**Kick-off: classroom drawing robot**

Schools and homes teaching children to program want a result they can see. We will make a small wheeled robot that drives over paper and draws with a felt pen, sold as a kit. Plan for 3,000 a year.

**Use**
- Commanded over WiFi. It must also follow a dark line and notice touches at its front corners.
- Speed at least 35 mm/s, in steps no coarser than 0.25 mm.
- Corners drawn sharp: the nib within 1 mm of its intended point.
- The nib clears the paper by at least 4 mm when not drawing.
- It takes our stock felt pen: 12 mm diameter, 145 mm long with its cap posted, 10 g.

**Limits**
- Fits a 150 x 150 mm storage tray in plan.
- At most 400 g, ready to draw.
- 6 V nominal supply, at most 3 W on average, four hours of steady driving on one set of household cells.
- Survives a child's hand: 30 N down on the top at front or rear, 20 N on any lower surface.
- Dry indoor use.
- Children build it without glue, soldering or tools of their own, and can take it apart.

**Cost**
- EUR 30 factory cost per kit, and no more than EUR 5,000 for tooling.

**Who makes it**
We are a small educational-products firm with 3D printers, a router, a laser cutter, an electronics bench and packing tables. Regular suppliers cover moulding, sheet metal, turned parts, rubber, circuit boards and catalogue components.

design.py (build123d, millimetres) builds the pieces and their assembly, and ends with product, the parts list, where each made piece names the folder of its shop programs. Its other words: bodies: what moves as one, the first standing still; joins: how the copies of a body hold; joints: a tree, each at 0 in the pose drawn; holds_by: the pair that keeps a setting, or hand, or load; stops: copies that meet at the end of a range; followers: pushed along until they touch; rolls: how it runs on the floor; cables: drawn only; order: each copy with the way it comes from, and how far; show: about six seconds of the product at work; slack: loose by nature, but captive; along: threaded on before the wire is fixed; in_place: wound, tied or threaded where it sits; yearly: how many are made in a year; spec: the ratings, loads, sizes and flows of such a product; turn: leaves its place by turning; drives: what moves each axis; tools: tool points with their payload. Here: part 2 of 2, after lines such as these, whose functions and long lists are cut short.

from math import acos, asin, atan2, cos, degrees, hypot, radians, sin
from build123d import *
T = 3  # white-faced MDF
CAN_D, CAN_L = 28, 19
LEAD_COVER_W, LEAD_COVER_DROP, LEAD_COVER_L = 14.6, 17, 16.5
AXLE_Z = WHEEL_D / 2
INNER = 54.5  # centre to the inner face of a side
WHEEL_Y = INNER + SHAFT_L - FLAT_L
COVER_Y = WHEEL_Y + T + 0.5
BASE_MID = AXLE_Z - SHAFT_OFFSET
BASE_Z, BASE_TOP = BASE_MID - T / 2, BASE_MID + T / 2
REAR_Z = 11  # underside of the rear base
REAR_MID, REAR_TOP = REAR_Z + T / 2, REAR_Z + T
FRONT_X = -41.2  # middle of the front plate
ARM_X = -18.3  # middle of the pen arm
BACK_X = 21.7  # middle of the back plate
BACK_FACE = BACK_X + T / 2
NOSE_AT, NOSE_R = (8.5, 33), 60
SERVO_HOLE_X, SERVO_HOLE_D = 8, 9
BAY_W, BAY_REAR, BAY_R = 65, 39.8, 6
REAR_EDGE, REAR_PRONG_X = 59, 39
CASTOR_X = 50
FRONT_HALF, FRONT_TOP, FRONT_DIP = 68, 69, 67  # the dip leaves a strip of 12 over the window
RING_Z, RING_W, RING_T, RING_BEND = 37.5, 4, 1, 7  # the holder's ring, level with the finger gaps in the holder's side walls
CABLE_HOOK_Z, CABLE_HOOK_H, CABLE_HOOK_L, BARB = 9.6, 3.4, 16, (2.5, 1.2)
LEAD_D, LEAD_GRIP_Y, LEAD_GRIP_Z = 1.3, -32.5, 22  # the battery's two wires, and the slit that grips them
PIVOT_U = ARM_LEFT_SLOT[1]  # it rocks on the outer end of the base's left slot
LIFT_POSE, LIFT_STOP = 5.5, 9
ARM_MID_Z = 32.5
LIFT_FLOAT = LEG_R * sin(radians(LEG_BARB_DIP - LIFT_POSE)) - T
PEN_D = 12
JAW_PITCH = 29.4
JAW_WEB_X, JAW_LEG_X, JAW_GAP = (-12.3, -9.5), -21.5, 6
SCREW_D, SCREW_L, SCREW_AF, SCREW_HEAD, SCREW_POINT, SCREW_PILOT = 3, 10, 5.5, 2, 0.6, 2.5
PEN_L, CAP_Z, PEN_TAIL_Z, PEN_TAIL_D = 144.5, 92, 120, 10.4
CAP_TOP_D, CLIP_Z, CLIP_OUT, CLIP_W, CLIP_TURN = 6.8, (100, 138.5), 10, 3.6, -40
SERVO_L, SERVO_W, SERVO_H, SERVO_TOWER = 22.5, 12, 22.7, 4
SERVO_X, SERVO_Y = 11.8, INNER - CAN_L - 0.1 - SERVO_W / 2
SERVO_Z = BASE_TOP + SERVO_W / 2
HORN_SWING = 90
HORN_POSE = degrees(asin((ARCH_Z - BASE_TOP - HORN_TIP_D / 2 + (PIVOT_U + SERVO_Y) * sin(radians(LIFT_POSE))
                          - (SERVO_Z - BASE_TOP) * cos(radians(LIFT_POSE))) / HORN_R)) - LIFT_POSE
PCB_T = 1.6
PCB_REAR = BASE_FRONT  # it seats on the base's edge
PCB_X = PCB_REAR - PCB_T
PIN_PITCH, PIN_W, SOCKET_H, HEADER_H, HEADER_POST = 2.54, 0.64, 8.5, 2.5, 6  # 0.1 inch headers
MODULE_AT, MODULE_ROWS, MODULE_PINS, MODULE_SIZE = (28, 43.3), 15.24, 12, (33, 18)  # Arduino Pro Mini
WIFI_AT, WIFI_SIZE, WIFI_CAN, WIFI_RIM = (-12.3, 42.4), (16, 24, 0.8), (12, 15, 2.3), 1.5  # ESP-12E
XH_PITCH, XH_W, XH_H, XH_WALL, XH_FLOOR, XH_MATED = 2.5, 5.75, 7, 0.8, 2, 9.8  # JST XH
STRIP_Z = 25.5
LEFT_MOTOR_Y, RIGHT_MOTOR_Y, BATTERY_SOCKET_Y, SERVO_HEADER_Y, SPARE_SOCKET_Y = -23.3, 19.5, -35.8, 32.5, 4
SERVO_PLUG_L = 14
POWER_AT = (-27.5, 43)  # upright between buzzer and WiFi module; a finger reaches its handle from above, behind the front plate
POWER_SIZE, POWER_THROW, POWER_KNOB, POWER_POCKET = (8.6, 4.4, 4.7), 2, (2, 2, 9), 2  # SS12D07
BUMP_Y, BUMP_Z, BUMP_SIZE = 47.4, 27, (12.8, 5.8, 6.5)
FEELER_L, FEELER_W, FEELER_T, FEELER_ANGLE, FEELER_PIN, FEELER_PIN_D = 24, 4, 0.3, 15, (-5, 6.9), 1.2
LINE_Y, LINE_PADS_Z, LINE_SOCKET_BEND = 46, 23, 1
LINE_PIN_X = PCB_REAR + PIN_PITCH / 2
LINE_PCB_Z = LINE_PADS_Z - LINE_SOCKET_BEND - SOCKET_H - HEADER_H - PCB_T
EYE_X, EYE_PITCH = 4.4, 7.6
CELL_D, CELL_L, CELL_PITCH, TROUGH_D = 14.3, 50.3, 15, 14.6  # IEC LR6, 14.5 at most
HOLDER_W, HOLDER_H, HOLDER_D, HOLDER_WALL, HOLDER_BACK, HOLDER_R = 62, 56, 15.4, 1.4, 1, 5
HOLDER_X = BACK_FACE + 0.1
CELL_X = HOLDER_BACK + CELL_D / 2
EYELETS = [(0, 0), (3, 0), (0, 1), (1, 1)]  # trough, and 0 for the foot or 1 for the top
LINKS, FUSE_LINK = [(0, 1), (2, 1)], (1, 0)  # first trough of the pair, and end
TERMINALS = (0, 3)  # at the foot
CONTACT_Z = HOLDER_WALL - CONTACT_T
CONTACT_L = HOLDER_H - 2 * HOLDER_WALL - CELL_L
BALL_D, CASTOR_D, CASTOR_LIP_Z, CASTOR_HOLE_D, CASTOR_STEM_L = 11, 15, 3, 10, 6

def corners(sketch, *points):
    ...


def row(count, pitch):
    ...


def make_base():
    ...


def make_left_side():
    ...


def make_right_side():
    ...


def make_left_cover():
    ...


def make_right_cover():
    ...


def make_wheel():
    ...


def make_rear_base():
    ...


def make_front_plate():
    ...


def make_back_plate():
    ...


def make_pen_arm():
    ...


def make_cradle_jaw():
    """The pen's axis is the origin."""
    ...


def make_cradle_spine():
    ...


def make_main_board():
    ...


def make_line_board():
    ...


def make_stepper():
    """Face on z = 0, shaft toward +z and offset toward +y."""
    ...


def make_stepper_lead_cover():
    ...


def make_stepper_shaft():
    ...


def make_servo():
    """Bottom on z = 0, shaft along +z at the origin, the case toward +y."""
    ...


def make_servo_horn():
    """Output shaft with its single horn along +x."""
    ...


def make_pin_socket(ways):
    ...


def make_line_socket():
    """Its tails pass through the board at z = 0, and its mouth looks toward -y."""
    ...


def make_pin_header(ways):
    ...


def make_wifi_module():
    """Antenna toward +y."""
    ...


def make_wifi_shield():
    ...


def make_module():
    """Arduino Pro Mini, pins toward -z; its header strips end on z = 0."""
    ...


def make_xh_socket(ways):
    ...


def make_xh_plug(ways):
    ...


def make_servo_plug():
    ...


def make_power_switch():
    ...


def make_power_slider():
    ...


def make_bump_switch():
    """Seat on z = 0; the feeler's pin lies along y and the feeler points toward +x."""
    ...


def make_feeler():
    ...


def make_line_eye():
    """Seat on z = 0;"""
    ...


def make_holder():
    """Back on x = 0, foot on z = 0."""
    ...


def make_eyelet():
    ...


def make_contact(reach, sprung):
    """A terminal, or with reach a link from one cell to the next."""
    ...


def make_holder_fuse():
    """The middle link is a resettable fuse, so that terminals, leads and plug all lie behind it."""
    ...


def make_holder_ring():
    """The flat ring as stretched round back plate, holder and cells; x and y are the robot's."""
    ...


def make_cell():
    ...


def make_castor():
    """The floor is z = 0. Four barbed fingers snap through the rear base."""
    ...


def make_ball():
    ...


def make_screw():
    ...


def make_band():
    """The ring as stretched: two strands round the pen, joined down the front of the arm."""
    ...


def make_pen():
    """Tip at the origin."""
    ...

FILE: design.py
def make_pen_cap():
    r, crown = PEN_D / 2, (CAP_TOP_D / 2, PEN_L - 2)
    low, high = CLIP_Z
    with BuildPart() as cap:
        with BuildSketch(Plane.XZ):
            with BuildLine():
                Polyline((0, PEN_L), (0, PEN_TAIL_Z + 1), (PEN_TAIL_D / 2, PEN_TAIL_Z + 1), (PEN_TAIL_D / 2, CAP_Z), (r, CAP_Z), (r, PEN_TAIL_Z))
                TangentArc((r, PEN_TAIL_Z), crown, tangent=(0, 1))
                TangentArc((0, PEN_L), crown, tangent=(1, 0))
            make_face()
        revolve(axis=Axis.Z)
        with BuildSketch(Plane.XZ) as clip:
            with BuildLine():
                Polyline((CLIP_OUT - 0.6, low), (CLIP_OUT - 2.2, low), (r + 0.6, low + 1.5), (r + 0.6, low + 4), (CLIP_OUT - 2.2, low + 6))
                SagittaArc((CLIP_OUT - 2.2, low + 6), (r + 0.8, high - 5), -0.5)
                Polyline((r + 0.8, high - 5), (r - 2.5, high - 5), (r - 2.5, high), (CLIP_OUT - 0.4, high - 0.5))
                SagittaArc((CLIP_OUT - 0.4, high - 0.5), (CLIP_OUT - 0.6, low), 0.5)
            make_face()
            fillet(corners(clip, (CLIP_OUT - 0.4, high - 0.5)), 2.5)
        extrude(amount=CLIP_W / 2, both=True)
    return cap.part


# ---------------------------------------------------------------- places

def facing(origin, x_dir, z_dir):
    return Plane(origin, x_dir=x_dir, z_dir=z_dir).location


def outward(s, y, z=0):
    """Upright along the robot, its upper face turned to the side s: -1 is the left."""
    return facing((0, s * y, z), (-s, 0, 0), (0, s, 0))


def across(x):
    """Upright across the robot about x, white face forward."""
    return facing((x + T / 2, 0, 0), (0, -1, 0), (-1, 0, 0))


def on_board(y, z, height=0):
    return facing((PCB_REAR + height, y, z), (0, 1, 0), (1, 0, 0))


def on_board_front(s):
    return facing((PCB_X, s * BUMP_Y, BUMP_Z), (0, s, 0), (-1, 0, 0))


def in_holder(k, end, z=0):
    """In trough k, z inward from the holder's foot (end 0) or top (end 1)."""
    return Pos(HOLDER_X + CELL_X, (k - 1.5) * CELL_PITCH, REAR_TOP + HOLDER_H * end) * Rot(180 * end, 0, 0) * Pos(0, 0, z)


RAISED = Pos(0, -PIVOT_U, BASE_TOP) * Rot(LIFT_POSE, 0, 0) * Pos(0, PIVOT_U, -BASE_TOP)
SERVO_PLACE = facing((SERVO_X, SERVO_Y, SERVO_Z), (0, -1, 0), (-1, 0, 0))
FEELER_PLACE = Pos(FEELER_PIN[0], 0, FEELER_PIN[1]) * Rot(0, -FEELER_ANGLE, 0)
LINE_PLACE = Pos(LINE_PIN_X, LINE_Y, LINE_PCB_Z)
POWER_PLACE = on_board(*POWER_AT) * Rot(0, 0, 90)

if __name__ == "__main__":
    wheel, stepper, shaft, lead_cover = make_wheel(), make_stepper(), make_stepper_shaft(), make_stepper_lead_cover()
    jaw, screw, cell = make_cradle_jaw(), make_screw(), make_cell()
    eyelet, link = make_eyelet(), make_contact(CELL_PITCH, True)
    module_socket, motor_socket, motor_plug = make_pin_socket(MODULE_PINS), make_xh_socket(5), make_xh_plug(5)
    bump_switch, feeler, eye = make_bump_switch(), make_feeler(), make_line_eye()
    assembly = Compound(children=[
        Pos(0, 0, BASE_Z) * make_base(),  # Base-1
        outward(-1, INNER) * make_left_side(),  # Left side-1
        outward(1, INNER) * make_right_side(),  # Right side-1
        outward(-1, COVER_Y) * make_left_cover(),  # Left cover-1
        outward(1, COVER_Y) * make_right_cover(),  # Right cover-1
        Pos(0, 0, REAR_Z) * make_rear_base(),  # Rear base-1
        across(FRONT_X) * make_front_plate(),  # Front plate-1
        across(BACK_X) * make_back_plate(),  # Back plate-1
        *[outward(s, WHEEL_Y, AXLE_Z) * wheel for s in (-1, 1)],  # Wheel
        *[outward(s, INNER, BASE_MID) * stepper for s in (-1, 1)],  # Stepper
        *[outward(s, INNER, BASE_MID) * lead_cover for s in (-1, 1)],  # Stepper lead cover
        *[outward(s, INNER, AXLE_Z) * shaft for s in (-1, 1)],  # Stepper shaft
        Pos(CASTOR_X, 0, 0) * make_castor(),  # Castor-1
        Pos(CASTOR_X, 0, BALL_D / 2) * make_ball(),  # Castor ball-1
        SERVO_PLACE * make_servo(),  # Servo-1
        SERVO_PLACE * Rot(0, 0, HORN_POSE) * make_servo_horn(),  # Servo horn-1
        RAISED * across(ARM_X) * make_pen_arm(),  # Pen arm-1
        *[RAISED * Pos(0, 0, ARM_MID_Z + z - T / 2) * jaw for z in row(2, JAW_PITCH)],  # Cradle jaw
        RAISED * outward(-1, -T / 2, ARM_MID_Z) * make_cradle_spine(),  # Cradle spine-1
        *[RAISED * facing((JAW_WEB_X[0] - SCREW_L, 0, ARM_MID_Z + z), (0, 1, 0), (-1, 0, 0)) * screw for z in row(2, JAW_PITCH)],  # Adjusting screw
        RAISED * Pos(0, 0, ARM_MID_Z) * make_band(),  # Elastic band-1
        RAISED * make_pen(),  # Pen-1
        RAISED * Rot(0, 0, CLIP_TURN) * make_pen_cap(),  # Pen cap-1
        on_board(0, 0, -PCB_T) * make_main_board(),  # Main board-1
        *[on_board(MODULE_AT[0], MODULE_AT[1] + z) * module_socket for z in row(2, MODULE_ROWS)],  # Module socket
        on_board(*MODULE_AT, SOCKET_H) * make_module(),  # Controller module-1
        *[on_board(y, STRIP_Z) * motor_socket for y in (LEFT_MOTOR_Y, RIGHT_MOTOR_Y)],  # Motor socket
        *[on_board(y, STRIP_Z) * motor_plug for y in (LEFT_MOTOR_Y, RIGHT_MOTOR_Y)],  # Motor plug
        on_board(BATTERY_SOCKET_Y, STRIP_Z) * make_xh_socket(2),  # Battery socket-1
        on_board(BATTERY_SOCKET_Y, STRIP_Z) * make_xh_plug(2),  # Battery plug-1
        on_board(SERVO_HEADER_Y, STRIP_Z) * make_pin_header(3),  # Servo header-1
        on_board(SERVO_HEADER_Y, STRIP_Z, HEADER_H) * make_servo_plug(),  # Servo plug-1
        on_board(SPARE_SOCKET_Y, STRIP_Z) * make_pin_socket(4),  # Expansion socket-1
        on_board(*WIFI_AT) * make_wifi_module(),  # WiFi module-1
        on_board(*WIFI_AT) * make_wifi_shield(),  # WiFi shield-1
        POWER_PLACE * make_power_switch(),  # Power switch-1
        POWER_PLACE * Pos(-POWER_THROW / 2, 0, POWER_SIZE[2] - POWER_POCKET) * make_power_slider(),  # Power slider-1
        *[on_board_front(s) * bump_switch for s in (-1, 1)],  # Bump switch
        *[on_board_front(s) * FEELER_PLACE * feeler for s in (-1, 1)],  # Feeler
        on_board(LINE_Y, LINE_PADS_Z) * make_line_socket(),  # Line socket-1
        LINE_PLACE * make_line_board(),  # Line board-1
        LINE_PLACE * Pos(0, 0, PCB_T) * Rot(0, 0, 90) * make_pin_header(4),  # Line header-1
        *[LINE_PLACE * Pos(EYE_X, y, 0) * eye for y in row(2, EYE_PITCH)],  # Line sensor
        Pos(HOLDER_X, 0, REAR_TOP) * make_holder(),  # Battery holder-1
        *[in_holder(k, end) * eyelet for k, end in EYELETS],  # Holder eyelet
        in_holder(TERMINALS[0], 0, CONTACT_Z) * make_contact(0, True),  # Minus terminal-1
        in_holder(TERMINALS[1], 0, CONTACT_Z) * make_contact(0, False),  # Plus terminal-1
        *[in_holder(k + 0.5, end, CONTACT_Z) * Rot(0, 0, 180 * end) * link for k, end in LINKS],  # Holder link
        in_holder(FUSE_LINK[0] + 0.5, FUSE_LINK[1], CONTACT_Z) * make_holder_fuse(),  # Holder fuse-1
        *[in_holder(k, k % 2, HOLDER_WALL + CONTACT_L) * cell for k in range(4)],  # Cell
        Pos(0, 0, RING_Z) * make_holder_ring(),  # Holder ring-1
    ])

WHITE = "white plastic"  # the board is bought white on one face, bare on the other, and its cut edges are dark
STEPPER = "28BYJ-48 geared stepper motor 5 V 64:1"
SERVO = "SG90 micro servo 4.8 to 6 V with horn"
HOLDER = "open battery holder 4 x AA with leads and 1.5 A resettable fuse"
BUMP = "lever microswitch 12.8 x 5.8, 1 A"
POWER = "SS12D07 slide switch SPDT, 9 mm handle"
WIFI = "ESP-12E WiFi module 3.3 V"
CASTOR = "snap-in nylon ball castor 15 mm"
PEN = "felt pen 12 mm"


def cut(folder, finish=WHITE):
    return {"folder": folder, "material": "MDF", "finish": finish}


def bought(name, finish, grams, **more):
    return {"bought": name, "finish": finish, "grams": grams, **more}


def copies(name, count):
    return [f"{name}-{k + 1}" for k in range(count)]


def spot(place):
    return list(place.position)


def swung(s, x, y, angle):
    return {"at": [x, s * y, 0], "axis": [0, 0, 1], "angle": s * angle}


def side_hooked_on(s, copy):
    return {"put": [copy], "turn": swung(s, NOSE_AT[0] - NOSE_R, INNER, 12), "path": [[-1.5, s * 0.3, 0], [-4, s * 20, 0]]}


def loom(colours, d, route):
    """Wires side by side along a route of (point, direction, step from one wire to the next)."""
    return [{"d": d, "finish": f"{colour} plastic",
             "through": [["frame", list(Vector(at) + Vector(step) * k), list(way)] for at, way, step in route]}
            for colour, k in zip(colours, row(len(colours), 1))]


# Cable ways under the base
BLUE, PINK, YELLOW, ORANGE, RED, BROWN = "#2a3fb0", "#e878b8", "#f0c020", "#f07818", "#d02020", "#6b3a1c"
WIRE_D, WIRE_STEP = 1, 1.1
LOOP_X, LOOP_Y, LOOP_R, SERVO_LOOP_R = 34, 19, 7.5, 12.2
SLACK_AT, SLACK_R = (34.5, -45), 6
PLUG_X = PCB_REAR + XH_MATED


def hook_loop(s, r):
    """Rearward through the back plate's hook, round its neck and forward under the rear base."""
    z, w = CABLE_HOOK_Z, WIRE_STEP
    return [((BACK_X - 4, s * (LOOP_Y + r), z), (1, 0, 0), (0, s * w, 0)), ((LOOP_X, s * (LOOP_Y + r), z), (1, 0, 0), (0, s * w, 0)),
            ((LOOP_X + r, s * LOOP_Y, z), (0, -s, 0), (w, 0, 0)),
            ((LOOP_X, s * (LOOP_Y - r), z), (-1, 0, 0), (0, -s * w, 0)), ((BACK_X - 2, s * (LOOP_Y - r), z), (-1, 0, 0), (0, -s * w, 0))]


def stepper_wires(s, socket_y):
    exit_y, w = INNER - 6, WIRE_STEP
    return loom([BLUE, PINK, YELLOW, ORANGE, RED][::-s], WIRE_D, [
        ((0, s * exit_y, BASE_MID - LEAD_COVER_DROP), (0, 0, -1), (w, 0, 0)),
        ((0, s * (exit_y - 6), CABLE_HOOK_Z), (0, -s, 0), (w, 0, 0)),
        *hook_loop(s, LOOP_R),
        ((0, s * 21, 13), (-1, 0, 0.4), (0, -s * w, 0)),
        ((-18, s * 22, 22), (-1, 0, 0.5), (0, -s * 1.4, 0)),
        ((PLUG_X, socket_y, STRIP_Z), (-1, 0, 0), (0, -s * XH_PITCH, 0))])


def servo_wires():
    w = WIRE_STEP
    return loom([YELLOW, RED, BROWN], WIRE_D, [
        ((SERVO_HOLE_X, SERVO_Y, BASE_TOP), (0, 0, -1), (0, w, 0)),
        ((SERVO_HOLE_X, LOOP_Y + SERVO_LOOP_R, 19), (0, 0, -1), (0, w, 0)),
        *hook_loop(1, SERVO_LOOP_R),
        ((1, 16, 8), (-1, 0.5, 0), (0, -w, 0)),
        ((-13, 29, 13), (-1, 0.7, 0.9), (0, -w, 0)),
        ((PCB_REAR + HEADER_H + SERVO_PLUG_L, SERVO_HEADER_Y, STRIP_Z), (-1, 0, 0), (0, -PIN_PITCH, 0))])


def battery_leads():
    """The slack that lets the holder lift out lies on the rear base; from the back plate's slit to the plug the wires are taut."""
    (x, y), r, w, z = SLACK_AT, SLACK_R, LEAD_D + 0.1, REAR_TOP + LEAD_D
    return loom(["black", RED], LEAD_D, [
        ((HOLDER_X + CELL_X, -HOLDER_W / 2, z + HOLDER_WALL), (0, -1, 0), (w, 0, 0)),
        ((x + r, y, z), (0, -1, 0), (w, 0, 0)),
        ((x, y - r, z), (-1, 0, 0), (0, -w, 0)),
        ((x - r, y, z + 1), (0, 1, 0.4), (-w, 0, 0)),
        ((x - r, LEAD_GRIP_Y - 5, LEAD_GRIP_Z - 1.5), (0, 1, 0.5), (-w, 0, 0)),
        ((BACK_FACE + 0.5, LEAD_GRIP_Y, LEAD_GRIP_Z), (-1, 0, 0), (0, -w, 0)),
        ((-CAN_D / 2, LEAD_GRIP_Y, LEAD_GRIP_Z), (-1, 0, 0), (0, -w, 0)),
        ((PLUG_X, BATTERY_SOCKET_Y, STRIP_Z), (-1, 0, 0), (0, -XH_PITCH, 0))])


SIDES = [(-1, "left", "Left", 1), (1, "right", "Right", 2)]
CRADLE = ["Cradle spine-1", *copies("Cradle jaw", 2)]
HOLDER_PARTS = ["Battery holder-1", *copies("Holder eyelet", 4), "Minus terminal-1", "Plus terminal-1", *copies("Holder link", 2), "Holder fuse-1"]
SOCKETS = [*copies("Module socket", 2), *copies("Motor socket", 2), "Battery socket-1", "Servo header-1", "Expansion socket-1", "Line socket-1"]
PLUGS = [("Motor plug-1", "Motor socket-1"), ("Motor plug-2", "Motor socket-2"), ("Battery plug-1", "Battery socket-1"), ("Servo plug-1", "Servo header-1")]
PLUG_WAY = [[7, 0, 0], [0, 0, -30]]

product = {
    "name": "Mirobot drawing robot",
    "yearly": 3000,
    "pieces": {
        "Base": cut("base"), "Left side": cut("left_side"), "Right side": cut("right_side", "MDF"),  # white outside like the left one, and bare inside
        "Left cover": cut("left_cover"), "Right cover": cut("right_cover"), "Rear base": cut("rear_base"),
        "Front plate": cut("front_plate"), "Back plate": cut("back_plate"), "Wheel": cut("wheel"),
        "Pen arm": cut("pen_arm"), "Cradle jaw": cut("cradle_jaw"), "Cradle spine": cut("cradle_spine"),
        "Main board": {"folder": "main_board", "material": "FR4", "finish": "white plastic"},
        "Line board": {"folder": "line_board", "material": "FR4", "finish": "black plastic"},
        "Stepper": bought(STEPPER, "zinc steel", 32),
        "Stepper lead cover": bought(STEPPER, "#1b7fd0 plastic", 1),
        "Stepper shaft": bought(STEPPER, "brass", 2),
        "Castor": bought(CASTOR, "white plastic", 1.3, material="PA6"),
        "Castor ball": bought(CASTOR, "white plastic", 1, material="acetal (POM)"),
        "Servo": bought(SERVO, "#1c2280 plastic", 8.5),
        "Servo horn": bought(SERVO, "white plastic", 0.5),
        # Each screw forms six full turns in the arm, good for about 80 N against its half of the band's 6 N; its tip only bears on the jaw.
        # The kit's flat cog key turns it from above, between front plate and arm; that tool is left off
        "Adjusting screw": bought("steel hexagon head screw M3 x 10", "zinc steel", 0.9,
                                  threads=[{"male": True, "d": SCREW_D, "pitch": -0.5, "from": [0, 0, 0], "to": [0, 0, SCREW_POINT - SCREW_L]}]),
        "Elastic band": bought("elastic band, rubber ring 35 x 1.5", "black rubber", 0.3, material="rubber NBR"),
        "Holder ring": bought("elastic band, flat rubber ring 35 x 4 x 1", "black rubber", 0.5, material="rubber NBR"),
        "Pen": bought(PEN, "#77787c plastic", 7),
        "Pen cap": bought(PEN, "#2090f0 plastic", 2),
        "Module socket": bought("pin socket 1 x 12, 2.54 mm", "black plastic", 0.9),
        "Controller module": bought("Arduino Pro Mini module 3.3 V with pin headers", "#17609c plastic", 3.5),
        "Motor socket": bought("JST B5B-XH-A socket 3 A", "white plastic", 0.5),
        "Motor plug": bought("JST XHP-5 plug 3 A", "white plastic", 0.5),
        "Battery socket": bought("JST B2B-XH-A socket 3 A", "white plastic", 0.3),
        "Battery plug": bought("JST XHP-2 plug 3 A", "white plastic", 0.3),
        "Servo header": bought("pin header connector 1 x 3, 2.54 mm, 3 A", "black plastic", 0.2),
        "Servo plug": bought("servo plug 3-way, 2.54 mm", "black plastic", 0.4),
        "Expansion socket": bought("pin socket 1 x 4, 2.54 mm", "black plastic", 0.3),
        "WiFi module": bought(WIFI, "#1b7fd0 plastic", 1),
        "WiFi shield": bought(WIFI, "nickel", 0.5),
        "Power switch": bought(POWER, "nickel", 0.4),
        "Power slider": bought(POWER, "black plastic", 0.1),
        "Bump switch": bought(BUMP, "black plastic", 0.7),
        "Feeler": bought(BUMP, "stainless steel", 0.3),
        "Line socket": bought("right-angle pin socket 1 x 4, 2.54 mm", "black plastic", 0.4),
        "Line header": bought("pin header connector 1 x 4, 2.54 mm, 3 A", "black plastic", 0.3),
        "Line sensor": bought("CNY70 reflective infrared sensor", "black plastic", 0.4),
        "Battery holder": bought(HOLDER, "black plastic", 12, material="PP"),
        "Holder eyelet": bought(HOLDER, "brass", 0.1),
        "Minus terminal": bought(HOLDER, "nickel", 0.4),
        "Plus terminal": bought(HOLDER, "nickel", 0.1),
        "Holder link": bought(HOLDER, "nickel", 0.6),
        "Holder fuse": bought(HOLDER, "nickel", 0.7),
        "Cell": {"bought": "CELL AA", "grams": 23},
    },
    "bodies": {
        "frame": ["Base-1"],
        **{f"{side} wheel": [f"Wheel-{n}", f"Stepper shaft-{n}"] for s, side, Side, n in SIDES},
        **{f"{side} feeler": [f"Feeler-{n}"] for s, side, Side, n in SIDES},
        "horn": ["Servo horn-1"],
        "pen arm": ["Pen arm-1", *CRADLE, *copies("Adjusting screw", 2), "Elastic band-1", "Pen-1", "Pen cap-1"],
        "ball": ["Castor ball-1"],
        "slider": ["Power slider-1"],
    },
    "joins": [
        # Tight slots. Hooks, the wheels and the module also lock the pieces to each other, and the covers hook on the rear base
        *[[a, b, "press"] for s, side, Side, n in SIDES for a, b in (
            (f"{Side} side-1", "Base-1"), ("Rear base-1", f"{Side} side-1"),
            ("Front plate-1", f"{Side} side-1"), ("Front plate-1", f"{Side} cover-1"), (f"Wheel-{n}", f"Stepper shaft-{n}"),
            (f"Cradle jaw-{n}", "Cradle spine-1"))],
        *[["Controller module-1", socket, "press"] for socket in copies("Module socket", 2)],  # sprung contacts
        *[[piece, "Base-1", "press"] for piece in ("Front plate-1", "Back plate-1", "Servo-1")],
        ["Rear base-1", "Back plate-1", "press"],
        ["Main board-1", "Base-1", "press"], ["Main board-1", "Base-1", "snap"],
        ["Castor-1", "Rear base-1", "snap"],
        *[[part, "Main board-1", "solder"] for part in (*SOCKETS, "WiFi module-1", "Power switch-1", *copies("Bump switch", 2))],
        *[[part, "Line board-1", "solder"] for part in ("Line header-1", *copies("Line sensor", 2))],
        *[[plug, socket, "press"] for plug, socket in (*PLUGS, ("Line header-1", "Line socket-1"))],  # sprung contacts
        ["Battery holder-1", "Rear base-1", "rests"],  # it lifts out for a change of cells, once its ring is off
        ["Holder ring-1", "Back plate-1", "tie"], ["Holder ring-1", "Battery holder-1", "tie"],  # stretched, with no knot
        ["Elastic band-1", "Pen arm-1", "tie"], ["Elastic band-1", "Pen-1", "tie"],  # stretched by half, with no knot
    ],
    "joints": [
        *[{"name": f"{side} wheel", "type": "hinge", "on": "frame", "moves": f"{side} wheel", "at": [0, s * INNER, AXLE_Z], "axis": [0, -1, 0]}
          for s, side, Side, n in SIDES],
        {"name": "servo", "type": "hinge", "on": "frame", "moves": "horn", "at": [SERVO_X - SERVO_H - SERVO_TOWER, SERVO_Y, SERVO_Z], "axis": [-1, 0, 0],
         "range": [-HORN_POSE, HORN_SWING - HORN_POSE]},  # the controller uses 90 of the servo's 180 degrees
        # The arm has no pin: its weight keeps its notch on the base's edge, and the paper or a hand can raise it
        {"name": "pen lift", "type": "turn-slide", "on": "frame", "moves": "pen arm", "at": [ARM_X, -PIVOT_U, BASE_TOP], "axis": [0, 0, 1], "about": [1, 0, 0],
         "range": {"turn": [-LIFT_POSE, LIFT_STOP - LIFT_POSE], "slide": [0, LIFT_FLOAT]}, "holds_by": "load"},
        {"name": "rear ball", "type": "ball", "on": "frame", "moves": "ball", "at": [CASTOR_X, 0, BALL_D / 2], "axis": [0, 1, 0], "slack": True},
        *[{"name": f"{side} feeler", "type": "hinge", "on": "frame", "moves": f"{side} feeler", "at": spot(on_board_front(s) * FEELER_PLACE),
           "axis": [0, 0, -s], "range": [0, FEELER_ANGLE]} for s, side, Side, n in SIDES],
        {"name": "power", "type": "slide", "on": "frame", "moves": "slider", "at": spot(on_board(*POWER_AT, POWER_SIZE[2])), "axis": [0, 0, 1],
         "range": [0, POWER_THROW]},  # up is on
    ],
    "stops": [{"joint": "pen lift.turn", "at": LIFT_STOP - LIFT_POSE, "between": ["Pen arm-1", "Base-1"]}],
    "followers": [{"joint": "pen lift.turn", "between": ["Pen arm-1", "Servo horn-1"], "toward": -1}],
    "rolls": {"along": [-1, 0, 0], "wheels": [*[[f"{side} wheel", f"Wheel-{n}"] for s, side, Side, n in SIDES], ["rear ball.turn", "Castor ball-1"]]},
    "drives": [
        *[{"joint": f"{side} wheel", "by": [f"Stepper-{n}", f"Stepper shaft-{n}"], "rated": 0.03, "peak": 0.03, "speed": 60}  # 4.7 V on the windings from half-used cells
          for s, side, Side, n in SIDES],
        {"joint": "servo", "by": ["Servo-1", "Servo horn-1"], "rated": 0.06, "peak": 0.18, "speed": 500},
    ],
    "tools": [{"on": "Pen-1", "at": spot(RAISED), "payload_kg": 0.01}],
    # Rails. VBAT, 0.33 A driving and 1 A at peaks: four AA cells, through the holder's 1.5 A resettable fuse and its red and black lead to J1,
    #   then MOSFET Q1, which blocks reversed cells, and MOSFET Q2 (4 A), by which switch SW1 cuts every drive; SW1 carries only its gate's 60 uA.
    #   Behind 0.8 ohm in all, VBAT is 5.7 V driving and 5.2 V at peaks on new cells, 4.7 and 4.2 V on half-used ones, 4.8 and 4.6 V on NiMH.
    # +3V3, 0.13 A and 0.35 A at peaks: regulator U2, for the WiFi module U1, the controller A1 and the sensors; it holds down to 3.7 V of VBAT.
    # Left and right stepper: VBAT through a DRV8833 each (U3, U4), five wires to J2 and J3; two windings of 100 ohms, 0.1 A a motor.
    # Servo: VBAT, ground and pin D3, three wires to J4, 0.55 A at stall; it is made for four cells, and the arm asks 0.003 N m of it.
    # Bump switches SW2 and SW3: on the board, to A1. Line sensors: plugged into J5, to A1. Buzzer BZ1: on the board.
    # Firmware: U1 is loaded through six pads on the board's front; it resets A1 and loads it over their serial line.
    "cables": [*stepper_wires(-1, LEFT_MOTOR_Y), *stepper_wires(1, RIGHT_MOTOR_Y), *servo_wires(), *battery_leads()],
    "order": [
        {"put": ["Base-1"]},
        *[{"put": [f"Stepper-{n}", f"Stepper lead cover-{n}", f"Stepper shaft-{n}"], "from": [0, s, 0], "travel": 30} for s, side, Side, n in SIDES],
        side_hooked_on(-1, "Left side-1"),
        {"put": ["Servo-1", "Servo horn-1"], "from": [0, 0, 1], "travel": 55},
        {"group": "cradle", "steps": [{"put": ["Cradle spine-1"]}, {"put": CRADLE[1:], "from": [-1, 0, 0], "travel": 25}]},
        {"group": "arm", "steps": [
            {"put": ["Pen arm-1"]},
            {"put": ["@cradle"], "from": [1, 0, 0], "travel": 12},
            {"put": copies("Adjusting screw", 2), "from": [-1, 0, 0], "travel": 12}]},
        {"put": ["@arm"], "path": [[0, 0, 4], [0, -0.8, 0], [0, 0, 13], [0, 4.5, 0], [0, 0, 50]]},  # the leg's barb passes 0.8 to the left
        side_hooked_on(1, "Right side-1"),
        *[{"put": [f"Wheel-{n}"], "from": [0, s, 0], "travel": 12} for s, side, Side, n in SIDES],
        {"put": ["Back plate-1"], "from": [0, 0, 1], "travel": 80},
        {"group": "tail", "steps": [{"put": ["Rear base-1"]}, {"put": ["Castor-1", "Castor ball-1"], "from": [0, 0, -1], "travel": 12}]},
        {"put": ["@tail"], "from": [1, 0, 0], "travel": 50},
        *[{"put": [f"{Side} cover-1"], "turn": swung(s, REAR_EDGE + 1, COVER_Y, -14), "path": [[1, 0, 0], [4, s * 20, 0]]} for s, side, Side, n in SIDES],
        {"put": ["Front plate-1"], "from": [0, 0, 1], "travel": 50},
        {"group": "main board", "steps": [
            {"put": ["Main board-1"]},
            {"put": ["WiFi module-1", "WiFi shield-1"], "from": [1, 0, 0], "travel": 10},
            {"put": SOCKETS, "from": [1, 0, 0], "travel": 10},
            {"put": ["Power switch-1", "Power slider-1"], "from": [1, 0, 0], "travel": 10},
            *[{"put": [f"Bump switch-{n}", f"Feeler-{n}"], "from": [-1, 0, 0], "travel": 10} for n in (1, 2)]]},
        {"put": ["@main board"], "from": [-1, 0, 0], "travel": 25},
        {"put": ["Controller module-1"], "path": [[7, 0, 0], [0, 0, 50]]},
        {"put": copies("Motor plug", 2), "path": PLUG_WAY},
        {"put": ["Servo plug-1"], "path": PLUG_WAY},
        {"group": "line sensor", "steps": [
            {"put": ["Line board-1"]},
            {"put": ["Line header-1"], "from": [0, 0, 1], "travel": 8},
            *[{"put": [sensor], "from": [0, 0, -1], "travel": 8} for sensor in copies("Line sensor", 2)]]},
        {"put": ["@line sensor"], "from": [0, 0, -1], "travel": 20},
        {"group": "battery", "steps": [{"put": HOLDER_PARTS}, {"put": copies("Cell", 4), "from": [1, 0, 0], "travel": 20}]},
        {"put": ["@battery"], "from": [0, 0, 1], "travel": 70},
        {"put": ["Holder ring-1"], "in_place": "wound"},  # hooked under the back plate's ears first, then pulled over the holder
        {"put": ["Battery plug-1"], "path": PLUG_WAY},
        {"put": ["Pen-1", "Pen cap-1"], "from": [0, -sin(radians(LIFT_POSE)), cos(radians(LIFT_POSE))], "travel": 85},
        {"put": ["Elastic band-1"], "in_place": "wound"},  # hooked on the arm first, then pulled open for the pen
    ],
    "show": [
        {"move": {"power": POWER_THROW}, "seconds": 0.2},  # on
        {"move": {"servo": -HORN_POSE}, "seconds": 0.5},  # pen down
        {"move": {"roll": 100}, "seconds": 2.4, "steady": True},  # a line
        {"move": {"servo": HORN_SWING - HORN_POSE}, "seconds": 0.5},  # pen up
        {"move": {"roll": 0}, "seconds": 2.4, "steady": True},
        {"move": {"servo": 0, "power": 0}, "seconds": 0.3},
    ],
    "spec": {
        "grams": 350,
        "volts": 6, "watts": 3, "run_hours": 4,  # steady driving takes 1.3 Ah in that time; alkaline cells give 1.5
        "loads": [{"on": "Front plate-1", "newtons": 30, "way": [0, 0, -1], "at": [FRONT_X, 0, FRONT_DIP]},  # a child's hand
                  {"on": "Battery holder-1", "newtons": 30, "way": [0, 0, -1], "at": [HOLDER_X + CELL_X, 0, REAR_TOP + HOLDER_H]},
                  {"on": "Rear base-1", "newtons": 20, "way": [0, 0, -1], "at": [CASTOR_X, BAY_W / 2, REAR_TOP]}],
    },
}
